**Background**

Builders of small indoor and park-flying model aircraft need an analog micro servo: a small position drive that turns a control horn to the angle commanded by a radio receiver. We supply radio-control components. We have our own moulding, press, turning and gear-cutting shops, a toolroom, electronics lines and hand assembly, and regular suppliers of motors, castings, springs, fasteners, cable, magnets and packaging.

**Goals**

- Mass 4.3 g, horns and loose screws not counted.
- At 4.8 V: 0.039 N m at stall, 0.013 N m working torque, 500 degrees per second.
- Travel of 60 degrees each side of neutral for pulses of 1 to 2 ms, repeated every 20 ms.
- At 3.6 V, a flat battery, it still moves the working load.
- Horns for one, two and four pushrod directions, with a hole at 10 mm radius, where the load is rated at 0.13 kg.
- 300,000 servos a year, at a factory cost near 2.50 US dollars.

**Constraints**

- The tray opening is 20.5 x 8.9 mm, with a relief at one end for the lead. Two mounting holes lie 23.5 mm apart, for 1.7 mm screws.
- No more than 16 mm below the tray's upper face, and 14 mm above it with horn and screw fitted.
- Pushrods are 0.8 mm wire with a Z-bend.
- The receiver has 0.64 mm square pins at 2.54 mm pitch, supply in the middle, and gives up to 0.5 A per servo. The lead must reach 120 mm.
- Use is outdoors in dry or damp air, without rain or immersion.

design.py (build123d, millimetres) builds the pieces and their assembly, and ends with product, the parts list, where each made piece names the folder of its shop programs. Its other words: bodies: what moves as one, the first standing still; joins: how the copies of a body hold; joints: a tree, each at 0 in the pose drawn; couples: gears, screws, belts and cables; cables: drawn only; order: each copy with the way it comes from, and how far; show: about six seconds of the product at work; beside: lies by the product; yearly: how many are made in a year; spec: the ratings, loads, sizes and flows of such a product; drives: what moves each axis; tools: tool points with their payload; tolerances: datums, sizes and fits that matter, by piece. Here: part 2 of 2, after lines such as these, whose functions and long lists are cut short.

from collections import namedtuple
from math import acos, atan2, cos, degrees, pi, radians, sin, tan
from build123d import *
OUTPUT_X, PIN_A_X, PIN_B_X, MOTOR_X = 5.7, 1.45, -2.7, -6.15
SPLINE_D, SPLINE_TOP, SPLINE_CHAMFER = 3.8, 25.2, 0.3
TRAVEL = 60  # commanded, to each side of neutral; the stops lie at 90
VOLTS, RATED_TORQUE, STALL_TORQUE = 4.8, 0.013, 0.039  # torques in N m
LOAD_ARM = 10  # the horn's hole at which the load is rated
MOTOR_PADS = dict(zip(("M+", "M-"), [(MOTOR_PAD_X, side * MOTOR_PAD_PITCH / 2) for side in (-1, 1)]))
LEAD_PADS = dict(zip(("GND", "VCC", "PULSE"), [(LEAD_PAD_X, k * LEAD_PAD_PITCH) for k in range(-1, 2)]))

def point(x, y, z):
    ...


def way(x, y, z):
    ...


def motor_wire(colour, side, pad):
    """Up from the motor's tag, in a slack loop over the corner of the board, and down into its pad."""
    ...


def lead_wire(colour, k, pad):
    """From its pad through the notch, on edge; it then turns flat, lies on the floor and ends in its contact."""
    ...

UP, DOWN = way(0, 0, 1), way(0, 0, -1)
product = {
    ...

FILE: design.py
    "drives": [{"joint": "output", "by": ["Motor can-1", "Motor shaft-1"], "rated": RATED_TORQUE, "peak": STALL_TORQUE, "speed": 500, "brake": False}],
    "tools": [{"on": "Output gear-1", "at": point(OUTPUT_X + LOAD_ARM, 0, SPLINE_TOP), "payload_kg": 0.13}],
    # VDD: 4.7 V and 8 mA, from VCC through the filter R2, C2; it feeds the controller U1 and the potentiometer.
    # Motor: on VCC through the bridge Q1 to Q4 (0.78 A), by the red and blue inner wires.
    # Potentiometer: across VDD, 1 mA, with its wiper to U1, by its three pins in the board.
    # Before a reversal at speed, U1 shorts the motor through the bridge to slow it to half its free speed.
    # There is no holding brake, fuse or stop button: the drive ends when the pulses do.
    "cables": [
        *[lead_wire(colour, k, LEAD_PADS[net]) for colour, k, net in (("black", -1, "GND"), ("red", 0, "VCC"), ("white", 1, "PULSE"))],
        motor_wire("red", -1, MOTOR_PADS["M+"]),
        motor_wire("blue", 1, MOTOR_PADS["M-"]),
    ],
    "beside": ["Cross horn-1", "Single horn-1", "Short horn-1", "Long horn-1", "Horn screw-1", "Mounting screw-1", "Mounting screw-2"],
    # The lead and the motor's two wires are soldered to the board while it is still off its seat. It then goes onto the pegs and the
    # potentiometer's pins, which are soldered from the open underside; neutral is set, and the lead is laid in its notch.
    "order": [
        {"put": ["Middle case-1"]},
        {"put": ["Pin A-1", "Pin B-1"], "from": UP, "travel": 5},
        {"group": "motor", "steps": [{"put": ["Motor can-1", "Motor cap-1", "Motor shaft-1"]}, {"put": ["Motor pinion-1"], "from": UP, "travel": 5}]},
        {"put": ["@motor"], "from": DOWN, "travel": 16},
        {"put": ["Potentiometer body-1", "Potentiometer shaft-1"], "from": DOWN, "travel": 20},
        {"put": ["Second gear-1"], "from": UP, "travel": 9},
        {"put": ["First gear-1"], "from": UP, "travel": 9},
        {"put": ["Third gear-1"], "from": UP, "travel": 9},
        {"put": ["Fourth gear-1"], "from": UP, "travel": 9},
        {"put": ["Output gear-1"], "from": UP, "travel": 6},
        {"put": ["Top cover-1"], "from": UP, "travel": 12},
        {"put": ["Control board-1"], "from": DOWN, "travel": 5},
        {"put": ["Bottom cover-1"], "from": DOWN, "travel": 8},
        {"put": ["Case screw-1", "Case screw-2"], "from": DOWN, "travel": 18},
        {"put": ["Label-1"], "from": way(0, -1, 0), "travel": 5},
        {"put": ["Label-2"], "from": way(0, 1, 0), "travel": 5},
        {"put": ["Plug housing-1", "Plug contact-1", "Plug contact-2", "Plug contact-3"], "from": [0, 0, 1], "travel": 10},
        {"put": ["Cross horn-1", "Single horn-1", "Short horn-1", "Long horn-1", "Horn screw-1", "Mounting screw-1", "Mounting screw-2"], "from": [0, 0, 1], "travel": 10},
    ],
    "show": [{"move": {"output": TRAVEL}, "seconds": 1.5}, {"move": {"output": -TRAVEL}, "seconds": 2.5}, {"move": {"output": 0}, "seconds": 2}],
}
